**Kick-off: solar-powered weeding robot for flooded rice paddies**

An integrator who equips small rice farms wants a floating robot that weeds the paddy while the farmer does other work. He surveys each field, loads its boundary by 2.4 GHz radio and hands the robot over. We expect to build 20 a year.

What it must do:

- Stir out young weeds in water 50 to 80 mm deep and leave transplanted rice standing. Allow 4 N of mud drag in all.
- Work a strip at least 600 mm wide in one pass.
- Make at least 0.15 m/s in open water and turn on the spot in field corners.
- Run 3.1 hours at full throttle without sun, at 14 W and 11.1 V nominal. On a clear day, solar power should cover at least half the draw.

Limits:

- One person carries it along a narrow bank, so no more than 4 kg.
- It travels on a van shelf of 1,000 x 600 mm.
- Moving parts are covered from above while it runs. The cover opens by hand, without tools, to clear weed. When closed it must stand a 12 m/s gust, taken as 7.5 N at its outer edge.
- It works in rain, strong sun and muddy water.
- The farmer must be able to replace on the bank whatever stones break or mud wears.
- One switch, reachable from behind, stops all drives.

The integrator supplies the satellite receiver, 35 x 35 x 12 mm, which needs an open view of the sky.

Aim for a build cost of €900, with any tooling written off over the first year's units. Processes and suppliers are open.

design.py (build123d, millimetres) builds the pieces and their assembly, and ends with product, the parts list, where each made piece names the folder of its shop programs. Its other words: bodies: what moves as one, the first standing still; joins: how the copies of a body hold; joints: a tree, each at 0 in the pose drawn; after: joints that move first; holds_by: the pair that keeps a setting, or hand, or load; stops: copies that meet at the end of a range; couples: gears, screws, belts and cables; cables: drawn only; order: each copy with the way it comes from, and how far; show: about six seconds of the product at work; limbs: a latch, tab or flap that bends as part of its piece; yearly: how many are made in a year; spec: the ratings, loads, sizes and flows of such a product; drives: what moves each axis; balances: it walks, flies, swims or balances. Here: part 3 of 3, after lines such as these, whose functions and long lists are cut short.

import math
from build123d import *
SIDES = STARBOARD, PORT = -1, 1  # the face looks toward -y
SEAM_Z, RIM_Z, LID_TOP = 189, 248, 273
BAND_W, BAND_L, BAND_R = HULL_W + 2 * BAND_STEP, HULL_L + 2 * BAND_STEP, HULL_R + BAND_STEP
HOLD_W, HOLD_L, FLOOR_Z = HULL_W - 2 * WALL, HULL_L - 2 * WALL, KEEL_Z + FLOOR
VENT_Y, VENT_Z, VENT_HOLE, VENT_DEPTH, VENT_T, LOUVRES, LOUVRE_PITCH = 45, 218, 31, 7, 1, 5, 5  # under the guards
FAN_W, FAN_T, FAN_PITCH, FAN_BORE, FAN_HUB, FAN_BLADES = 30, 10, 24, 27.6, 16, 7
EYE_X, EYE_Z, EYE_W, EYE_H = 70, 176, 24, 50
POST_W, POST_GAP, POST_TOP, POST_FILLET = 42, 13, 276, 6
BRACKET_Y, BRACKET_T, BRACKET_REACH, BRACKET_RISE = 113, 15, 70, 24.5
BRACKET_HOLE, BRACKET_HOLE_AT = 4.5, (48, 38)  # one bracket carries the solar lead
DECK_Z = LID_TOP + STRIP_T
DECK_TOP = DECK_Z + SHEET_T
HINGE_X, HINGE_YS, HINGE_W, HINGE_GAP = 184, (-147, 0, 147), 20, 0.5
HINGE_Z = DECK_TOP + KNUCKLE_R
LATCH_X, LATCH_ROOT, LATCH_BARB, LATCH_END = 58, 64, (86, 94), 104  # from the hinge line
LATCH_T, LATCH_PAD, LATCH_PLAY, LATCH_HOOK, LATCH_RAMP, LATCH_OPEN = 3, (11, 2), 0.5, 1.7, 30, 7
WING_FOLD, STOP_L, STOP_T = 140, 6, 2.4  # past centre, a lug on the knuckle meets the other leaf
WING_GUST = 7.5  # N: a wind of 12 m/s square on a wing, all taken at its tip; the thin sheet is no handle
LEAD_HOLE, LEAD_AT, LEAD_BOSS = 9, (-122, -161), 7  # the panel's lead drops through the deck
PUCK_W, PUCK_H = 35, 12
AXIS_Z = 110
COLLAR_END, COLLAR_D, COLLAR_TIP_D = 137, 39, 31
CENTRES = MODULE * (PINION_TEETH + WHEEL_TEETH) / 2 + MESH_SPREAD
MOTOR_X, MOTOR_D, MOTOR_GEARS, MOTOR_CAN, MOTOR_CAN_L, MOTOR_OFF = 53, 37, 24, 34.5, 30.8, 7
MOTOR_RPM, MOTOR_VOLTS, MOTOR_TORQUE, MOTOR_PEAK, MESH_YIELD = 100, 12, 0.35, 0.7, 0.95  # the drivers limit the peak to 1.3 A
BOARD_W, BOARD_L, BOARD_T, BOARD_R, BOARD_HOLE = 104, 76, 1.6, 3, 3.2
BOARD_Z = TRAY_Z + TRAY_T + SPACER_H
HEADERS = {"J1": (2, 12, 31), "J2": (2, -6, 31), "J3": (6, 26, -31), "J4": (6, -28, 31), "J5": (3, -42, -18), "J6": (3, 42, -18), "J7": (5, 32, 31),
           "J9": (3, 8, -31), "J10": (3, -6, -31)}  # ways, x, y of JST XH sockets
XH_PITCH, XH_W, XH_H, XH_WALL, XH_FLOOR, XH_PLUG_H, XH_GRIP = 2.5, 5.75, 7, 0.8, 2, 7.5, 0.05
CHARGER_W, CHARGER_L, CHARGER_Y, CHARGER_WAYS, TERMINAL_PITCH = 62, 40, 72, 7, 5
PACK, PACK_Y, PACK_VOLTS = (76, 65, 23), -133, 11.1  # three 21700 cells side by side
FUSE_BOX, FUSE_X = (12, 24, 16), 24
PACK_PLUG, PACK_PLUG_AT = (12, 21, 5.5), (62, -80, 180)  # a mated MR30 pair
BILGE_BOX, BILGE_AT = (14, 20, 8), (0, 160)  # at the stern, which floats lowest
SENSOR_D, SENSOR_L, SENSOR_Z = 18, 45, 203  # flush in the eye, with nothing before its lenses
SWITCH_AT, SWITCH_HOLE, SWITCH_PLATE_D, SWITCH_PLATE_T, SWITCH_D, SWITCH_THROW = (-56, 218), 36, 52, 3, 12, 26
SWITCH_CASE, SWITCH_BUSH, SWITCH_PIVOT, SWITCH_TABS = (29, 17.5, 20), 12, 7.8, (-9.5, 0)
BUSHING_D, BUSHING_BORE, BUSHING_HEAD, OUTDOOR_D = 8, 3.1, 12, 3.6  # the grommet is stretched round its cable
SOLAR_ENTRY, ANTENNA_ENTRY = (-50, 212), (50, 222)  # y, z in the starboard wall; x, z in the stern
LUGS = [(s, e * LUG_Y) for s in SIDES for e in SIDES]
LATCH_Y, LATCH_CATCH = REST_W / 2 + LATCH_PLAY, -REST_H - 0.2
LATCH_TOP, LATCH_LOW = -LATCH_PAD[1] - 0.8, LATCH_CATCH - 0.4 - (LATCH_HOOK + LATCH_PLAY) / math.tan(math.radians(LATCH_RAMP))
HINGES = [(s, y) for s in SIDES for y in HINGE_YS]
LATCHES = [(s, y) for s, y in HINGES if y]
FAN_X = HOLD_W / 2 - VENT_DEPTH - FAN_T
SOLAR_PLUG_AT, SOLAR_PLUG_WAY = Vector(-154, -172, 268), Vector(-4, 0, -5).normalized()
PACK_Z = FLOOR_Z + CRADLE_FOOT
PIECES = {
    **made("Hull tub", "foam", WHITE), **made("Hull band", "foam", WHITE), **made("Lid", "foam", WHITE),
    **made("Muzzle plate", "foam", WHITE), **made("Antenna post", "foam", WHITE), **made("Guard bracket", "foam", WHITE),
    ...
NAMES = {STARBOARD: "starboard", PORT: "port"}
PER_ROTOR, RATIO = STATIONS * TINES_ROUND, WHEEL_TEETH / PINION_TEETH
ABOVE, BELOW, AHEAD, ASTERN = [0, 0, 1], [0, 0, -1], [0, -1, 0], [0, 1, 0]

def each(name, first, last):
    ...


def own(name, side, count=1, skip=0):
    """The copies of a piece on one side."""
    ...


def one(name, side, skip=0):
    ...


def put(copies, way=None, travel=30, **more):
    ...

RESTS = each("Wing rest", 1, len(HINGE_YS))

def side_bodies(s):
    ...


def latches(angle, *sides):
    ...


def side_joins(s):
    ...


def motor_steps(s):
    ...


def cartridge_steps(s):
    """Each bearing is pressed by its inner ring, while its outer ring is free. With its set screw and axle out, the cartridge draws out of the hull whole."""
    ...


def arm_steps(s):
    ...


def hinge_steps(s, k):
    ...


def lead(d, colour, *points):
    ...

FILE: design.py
def plug_top(reference, pin=0):
    """Where a lead enters its plug from above; pin -1 and 1 are the two wires of a pair."""
    _, x, y = HEADERS[reference]
    return (x + pin * XH_PITCH / 2, y, BOARD_Z + BOARD_T + XH_FLOOR + XH_PLUG_H), BELOW


def terminal(k):
    """Where a wire enters the charge controller: 0, 1 panel; 2 thermistor; 3, 4 battery; 5, 6 load."""
    return ((k - (CHARGER_WAYS - 1) / 2) * TERMINAL_PITCH, CHARGER_Y + CHARGER_L / 2, BOARD_Z + BOARD_T + 5), AHEAD


def motor_plug(s):
    return (s * (MOTOR_X - MOTOR_GEARS - MOTOR_CAN_L - 9.5), s * (CENTRES + MOTOR_OFF + 11), AXIS_Z), [-s, 0, 0]


def pack_plug(end, pin):
    """Where a wire meets the battery plug: end -1 on the pack's side, 1 on the controller's."""
    x, y, z = PACK_PLUG_AT
    return (x - 3.5 * pin, y + end * PACK_PLUG[1] / 2, z), ASTERN


def pack_lead(pin):
    return (PACK[0] / 2, PACK_Y + 4 * pin, PACK_Z + 16), (1, 0, 0)


def fuse_end(end):
    return (FUSE_X, PACK_Y + end * FUSE_BOX[1] / 2, PACK_Z + PACK[2] + FUSE_BOX[2] / 2), ASTERN


PAIR = (-1, "red"), (1, "black")
BRACKET_EYE = [((-BAND_W / 2 - BRACKET_HOLE_AT[0], e * (BRACKET_T / 2 + 1) - BRACKET_Y, SEAM_Z + BRACKET_HOLE_AT[1]), ASTERN) for e in SIDES]
SOCKETS = [*each("Power socket", 1, 2), *each("Motor socket", 1, 2), *each("Sensor socket", 1, 4), "Receiver socket-1"]
PLUGS = [name.replace("socket", "plug") for name in SOCKETS]

product = {
    "name": "Solar paddy-weeding robot",
    "yearly": 20,
    "pieces": PIECES,
    "balances": True,
    "bodies": {"hull": ["Hull tub-1"], **side_bodies(STARBOARD), **side_bodies(PORT), "switch lever": ["Switch lever-1"], "fan": ["Fan rotor-1"]},
    "joins": [  # on the foam, glue is epoxy or neutral silicone: solvents eat it
        ["Hull band-1", "Hull tub-1", "glue"], ["Lid-1", "Hull band-1", "press"], ["Muzzle plate-1", "Hull tub-1", "glue"],
        ["Nose-1", "Hull tub-1", "glue"], ["Antenna post-1", "Hull band-1", "glue"], ["GNSS receiver-1", "Antenna post-1", "glue"], ["Switch plate-1", "Hull band-1", "glue"],
        ["Fuse holder-1", "Battery-1", "glue"], ["Bilge sensor-1", "Hull tub-1", "glue"], *[[rest, "Lid-1", "glue"] for rest in RESTS],
        ["Drive frame-1", "Hull tub-1", "glue"], ["Battery cradle-1", "Hull tub-1", "glue"], ["Battery strap-1", "Battery-1", "tie"], ["Battery strap-1", "Battery cradle-1", "tie"],
        *[[socket, "Main board-1", "solder"] for socket in SOCKETS], *[[plug, socket, "press"] for plug, socket in zip(PLUGS, SOCKETS)],
        *[[cells, "Solar panel-1", "glue"] for cells in each("Solar cells", 1, 4)], *side_joins(STARBOARD), *side_joins(PORT),
    ],
    "joints": [
        *[{"name": f"{NAMES[s]} rotor", "type": "hinge", "on": "hull", "moves": f"{NAMES[s]} rotor", "at": [s * COLLAR_END, 0, AXIS_Z], "axis": [1, 0, 0]} for s in SIDES],
        *[{"name": f"{NAMES[s]} motor", "type": "hinge", "on": "hull", "moves": f"{NAMES[s]} motor", "at": [s * MOTOR_X, s * CENTRES, AXIS_Z], "axis": [1, 0, 0]} for s in SIDES],
        *[{"name": f"{NAMES[s]} wing", "type": "hinge", "on": "hull", "moves": f"{NAMES[s]} wing", "at": [s * HINGE_X, 0, HINGE_Z], "axis": [0, -s, 0], "range": [0, WING_FOLD],
           "after": latches(LATCH_OPEN, s), "holds_by": [own("Wing latch", s, 2)[0], RESTS[0]]} for s in SIDES],
        {"name": "fan", "type": "hinge", "on": "hull", "moves": "fan", "at": [FAN_X, -VENT_Y, VENT_Z], "axis": [1, 0, 0]},
        {"name": "main switch", "type": "hinge", "on": "hull", "moves": "switch lever", "at": [SWITCH_AT[0], BAND_L / 2 + SWITCH_PIVOT, SWITCH_AT[1]], "axis": [-1, 0, 0],
         "range": [0, SWITCH_THROW], "holds_by": ["Main switch-1", "Switch lever-1"]},
    ],
    "limbs": [{"name": f"latch {k}", "of": f"Wing latch-{k}", "box": [[LATCH_ROOT, 0, LATCH_LOW - 1], [LATCH_END + 1, LATCH_Y + 2 * LATCH_T, LATCH_TOP + 0.4]],
               "at": [s * (HINGE_X + LATCH_ROOT), y + s * (LATCH_Y + LATCH_T / 2), DECK_Z + (LATCH_TOP + LATCH_LOW) / 2], "axis": ABOVE, "range": [0, LATCH_OPEN]} for k, (s, y) in enumerate(LATCHES, 1)],
    "stops": [stop for k, (s, y) in enumerate(HINGES, 1) for stop in (
        {"joint": f"{NAMES[s]} wing", "at": 0, "between": [one("Wing", s), RESTS[HINGE_YS.index(y)]]},
        {"joint": f"{NAMES[s]} wing", "at": WING_FOLD, "between": [f"Wing leaf-{k}", f"Deck leaf-{k}"]})],
    "couples": [{"follows": f"{NAMES[s]} motor", "drive": f"{NAMES[s]} rotor", "ratio": -RATIO, "between": [one("Pinion", s), one("Wheel", s)]} for s in SIDES],
    "drives": [{"joint": f"{NAMES[s]} rotor", "by": [one("Gear motor", s), one("Motor shaft", s)], "rated": round(MOTOR_TORQUE * RATIO * MESH_YIELD, 2),
                "peak": round(MOTOR_PEAK * RATIO * MESH_YIELD, 2), "speed": round(6 * MOTOR_RPM * PACK_VOLTS / MOTOR_VOLTS / RATIO), "brake": False} for s in SIDES],
    # Rails
    #   18 V, 0.8 A: solar panel, by the black lead, the in-line plug and the red lead, to the charge controller's panel terminals.
    #   11.1 V, 5 Ah: battery, by a red wire through the 5 A fuse on the pack and a black one, to the MR30 plug and on to its battery terminals.
    #     The plug's third pole takes the pack's thermistor, by a white wire, to the charge controller.
    #   VM 11.1 V, 1.3 A (2.8 A peak): its load terminals to J1, through fuse F1 (3 A), out at J2 to the main switch and back. The switch is the stop: it cuts both drives.
    #   5 V, 0.35 A: converter U4 from VM. 3.3 V, 80 mA: regulator U5 from 5 V, for the computer U1, the gyro U6, the radio A1 and the encoders.
    # Loads and inputs
    #   Starboard motor and encoder: H-bridge U2, limited to 1.3 A, six cores from J3. Port motor and encoder: U3, six cores from J4.
    #   Bank sensors: 5 V and one input each, three cores from J5 and J6. Bilge sensor: the same from J10. Fan: 5 V, two cores from J9.
    #   GNSS receiver and compass: 5 V, the serial port and I2C, five cores from J7. The gyro shares the I2C; with the compass it holds the heading.
    #   Radio: 2.4 GHz, on SPI. It takes the field's boundary, start, stop and recall, and reports a leak, a fouled rotor or a flat battery.
    "cables": [
        lead(OUTDOOR_D, "black", ((LEAD_AT[0] - LEAD_HOLE / 2 + 0.5, LEAD_AT[1], DECK_TOP - LEAD_BOSS + 2.5), (-1, -0.4, 0)), (SOLAR_PLUG_AT, SOLAR_PLUG_WAY)),
        lead(OUTDOOR_D, "#b0203c", (SOLAR_PLUG_AT + SOLAR_PLUG_WAY * 22, SOLAR_PLUG_WAY), ((-182, -172, 233), (-1, 0.1, -1.3)), ((-186, -154, 217), (0.5, 1, 0)), *BRACKET_EYE,
             ((-146, -64, 219), (0.8, 1, -0.3)), ((-116, *SOLAR_ENTRY), (1, 0, 0)), ((-86, *SOLAR_ENTRY), (1, 0, 0)), ((-62, -20, 208), ASTERN), ((-50, 100, 186), (0.2, 1, -0.3)),
             ((-30, 126, 164), (1, 0, -0.3)), terminal(0.5)),
        lead(1.8, "red", pack_lead(-1), ((52, PACK_Y - 16, 132), (0, -1, 0.4)), ((38, PACK_Y - 28, 140), (-1, 0, 0)), fuse_end(-1)), lead(1.8, "red", fuse_end(1), pack_plug(-1, 0)),
        lead(1.8, "black", pack_lead(1), ((56, PACK_Y + 8, 150), ABOVE), pack_plug(-1, 1)), lead(1.2, "white", pack_lead(0), ((64, PACK_Y + 3, 150), ABOVE), pack_plug(-1, -1)),
        *[lead(d, colour, pack_plug(1, e), ((60 - 3.5 * e, 100, 172), ASTERN), ((30, 130 - 4 * e, 162), (-1, 0, -0.2)), terminal(3 + e)) for e, d, colour in ((-1, 1.2, "white"), (0, 1.8, "red"), (1, 1.8, "black"))],
        *[lead(1.8, colour, (terminal(5.5 + e / 2)[0], ASTERN), ((12.5 + 2.5 * e, 106, 170), ABOVE), ((12 + 2 * e, 70, 184), AHEAD), ((12 + 1.5 * e, 46, 182), AHEAD), plug_top("J1", e)) for e, colour in PAIR],
        *[lead(1.2, colour, ((FAN_X + 1, e - VENT_Y, VENT_Z - FAN_W / 2), BELOW), ((56, 2 * e - 40, 188), (-1, 0, 0)), ((22, 2 * e - 33, 186), (-1, 0.1, -0.1)), plug_top("J9", e)) for e, colour in PAIR],
        lead(2.5, "black", ((*BILGE_AT, FLOOR_Z + BILGE_BOX[2]), ABOVE), ((0, 152, 160), (0, -0.3, 1)), ((3, 110, 194), AHEAD), ((3, 0, 192), AHEAD), plug_top("J10")),
        *[lead(1.8, "red", ((SWITCH_AT[0], BAND_L / 2 - SWITCH_CASE[2] - 8, SWITCH_AT[1] + tab), AHEAD), ((-8 + 2 * e, 60, 202), (0.2, -1, -0.2)), plug_top("J2", e)) for e, tab in zip(SIDES, SWITCH_TABS)],
        lead(3.5, "grey", motor_plug(STARBOARD), ((32, -60, 116), (0, -1, 0.6)), ((30, -70, 155), ABOVE), ((27, -50, 184), ASTERN), plug_top("J3")),
        lead(3.5, "grey", motor_plug(PORT), ((-38, 60, 116), (-0.3, 1, 0.6)), ((-45, 70, 155), ABOVE), ((-36, 50, 184), (0.4, -1, 0)), plug_top("J4")),
        *[lead(3, "black", ((s * EYE_X, SENSOR_L - BAND_L / 2, SENSOR_Z), ASTERN), ((s * 44, -45, 192), (0, 1, -0.2)), plug_top(reference)) for s, reference in zip(SIDES, ("J5", "J6"))],
        lead(OUTDOOR_D, "black", ((0, BAND_L / 2 + POST_GAP + (POST_W + PUCK_W) / 2, POST_TOP + 5), ASTERN), ((8, 258, 262), (0.3, 0, -1)), ((36, 246, 226), (0.7, -1, -0.3)),
             ((ANTENNA_ENTRY[0], 196, ANTENNA_ENTRY[1]), AHEAD), ((ANTENNA_ENTRY[0], 160, ANTENNA_ENTRY[1]), AHEAD), ((34, 58, 196), (0, -1, -0.3)), plug_top("J7")),
    ],
    "order": [
        put("Hull tub-1"),
        {"group": "spine", "steps": [put("Drive frame-1"), put(each("Frame insert", 1, 2), ABOVE, 10), *motor_steps(STARBOARD), *motor_steps(PORT)]}, put("@spine", ABOVE, 115),
        *cartridge_steps(STARBOARD), *cartridge_steps(PORT),
        *arm_steps(STARBOARD), *arm_steps(PORT),
        {"group": "pack", "steps": [put("Battery cradle-1"), put("Battery-1", ABOVE, 20), put("Battery strap-1", in_place="tied"), put("Fuse holder-1", ABOVE, 10)]},
        put("@pack", ABOVE, 115), put("Bilge sensor-1", ABOVE, 115),
        {"group": "computer", "steps": [put("Main board-1"), put(SOCKETS, ABOVE, 10)]},
        {"group": "electrics", "steps": [put("Tray-1"), put(each("Spacer", 1, 8), ABOVE, 10), put("@computer", ABOVE, 20), put("Charge controller-1", ABOVE, 20),
                                         put(each("Board screw", 1, 8), ABOVE, 25), put(each("Board nut", 1, 8), BELOW, 10)]},
        put("@electrics", ABOVE, 60), put(each("Tray screw", 1, 4), ABOVE, 20), put("Battery plug-1", ABOVE, 20),
        {"group": "intake", "steps": [put("Vent-2"), put(["Fan frame-1", "Fan rotor-1"], [-1, 0, 0], 10), put(each("Fan screw", 1, 2), [-1, 0, 0], 20)]},
        put("Muzzle plate-1", AHEAD, 40), put("Nose-1", AHEAD, 10), put("Hull band-1", ABOVE), put("Vent-1", [1, 0, 0], 20), put("@intake", [-1, 0, 0], 20),
        put(each("Bank sensor", 1, 2), AHEAD, 55), put(each("Eye", 1, 2), AHEAD, 10), put("Cable bushing-1", [-1, 0, 0]), put("Cable bushing-2", ASTERN),
        {"group": "stop", "steps": [put("Switch plate-1"), put(["Main switch-1", "Switch lever-1"], AHEAD, 40), put("Switch nut-1", ASTERN, 35)]}, put("@stop", ASTERN, 40),
        put("Antenna post-1", ASTERN), put("GNSS receiver-1", ABOVE, 10), put(PLUGS, ABOVE, 15),
        *[step for s in SIDES for step in (put([*own("Lid bush", s, 2), *own("Guard bracket", s, 2)], [s, 0, 0]), put(own("Guard strip", s, 2), ABOVE, 10), put(one("Splash guard", s), ABOVE))],
        *[{"group": f"lug {k}", "steps": [put(f"Lid lug-{k}"), put(f"Lug insert-{k}", [s, 0, 0], 10)]} for k, (s, _) in enumerate(LUGS, 1)],
        {"group": "lid", "steps": [put("Lid-1"), put([f"@lug {k}" for k in range(1, len(LUGS) + 1)], BELOW, 20), put(each("Roof strip", 1, 2), ABOVE, 10)]},
        put("@lid", ABOVE, 45), *[put(own("Lid screw", s, 2), [s, 0, 0], 22) for s in SIDES],
        {"group": "roof", "steps": [
            put("Deck-1"), put(["Solar panel-1", *each("Solar cells", 1, 4)], ABOVE, 10), put(each("Panel screw", 1, 4), ABOVE, 15), put(each("Panel nut", 1, 4), BELOW, 10),
            put(RESTS, BELOW, 10), put(each("Wing", 1, 2), ABOVE, 10), put(each("Wing latch", 1, 4), BELOW, 15),
            *[step for k, (s, _) in enumerate(HINGES, 1) for step in hinge_steps(s, k)],
            put(each("Hinge pad", 1, 12), ABOVE, 10), put([*each("Deck tie", 1, 6), *each("Wing tie", 1, 6)], in_place="tied"), put(each("Heading marker", 1, 2), ABOVE, 10)]},
        put("@roof", ABOVE), put("Solar plug-1", AHEAD),
    ],
    "show": [
        {"move": latches(LATCH_OPEN, *SIDES), "seconds": 0.2},
        {"move": {"starboard wing": WING_FOLD, "port wing": WING_FOLD}, "seconds": 0.8},
        {"move": {"starboard wing": 0, "port wing": 0}, "seconds": 0.8},
        {"move": latches(0, *SIDES), "seconds": 0.2},
        {"move": {"starboard rotor": 720, "port rotor": 720}, "seconds": 2.2, "steady": True},
        {"move": {"starboard rotor": 1170, "port rotor": 270}, "seconds": 1.4, "steady": True},
        {"move": {"starboard rotor": 1620, "port rotor": 720}, "seconds": 1.4, "steady": True},
    ],
    "spec": {"size": [908, 510, 288], "grams": 3040, "volts": PACK_VOLTS, "watts": 14, "run_hours": 3.1,
             "loads": [{"joint": f"{NAMES[s]} wing", "newtons": WING_GUST} for s in SIDES]},
}
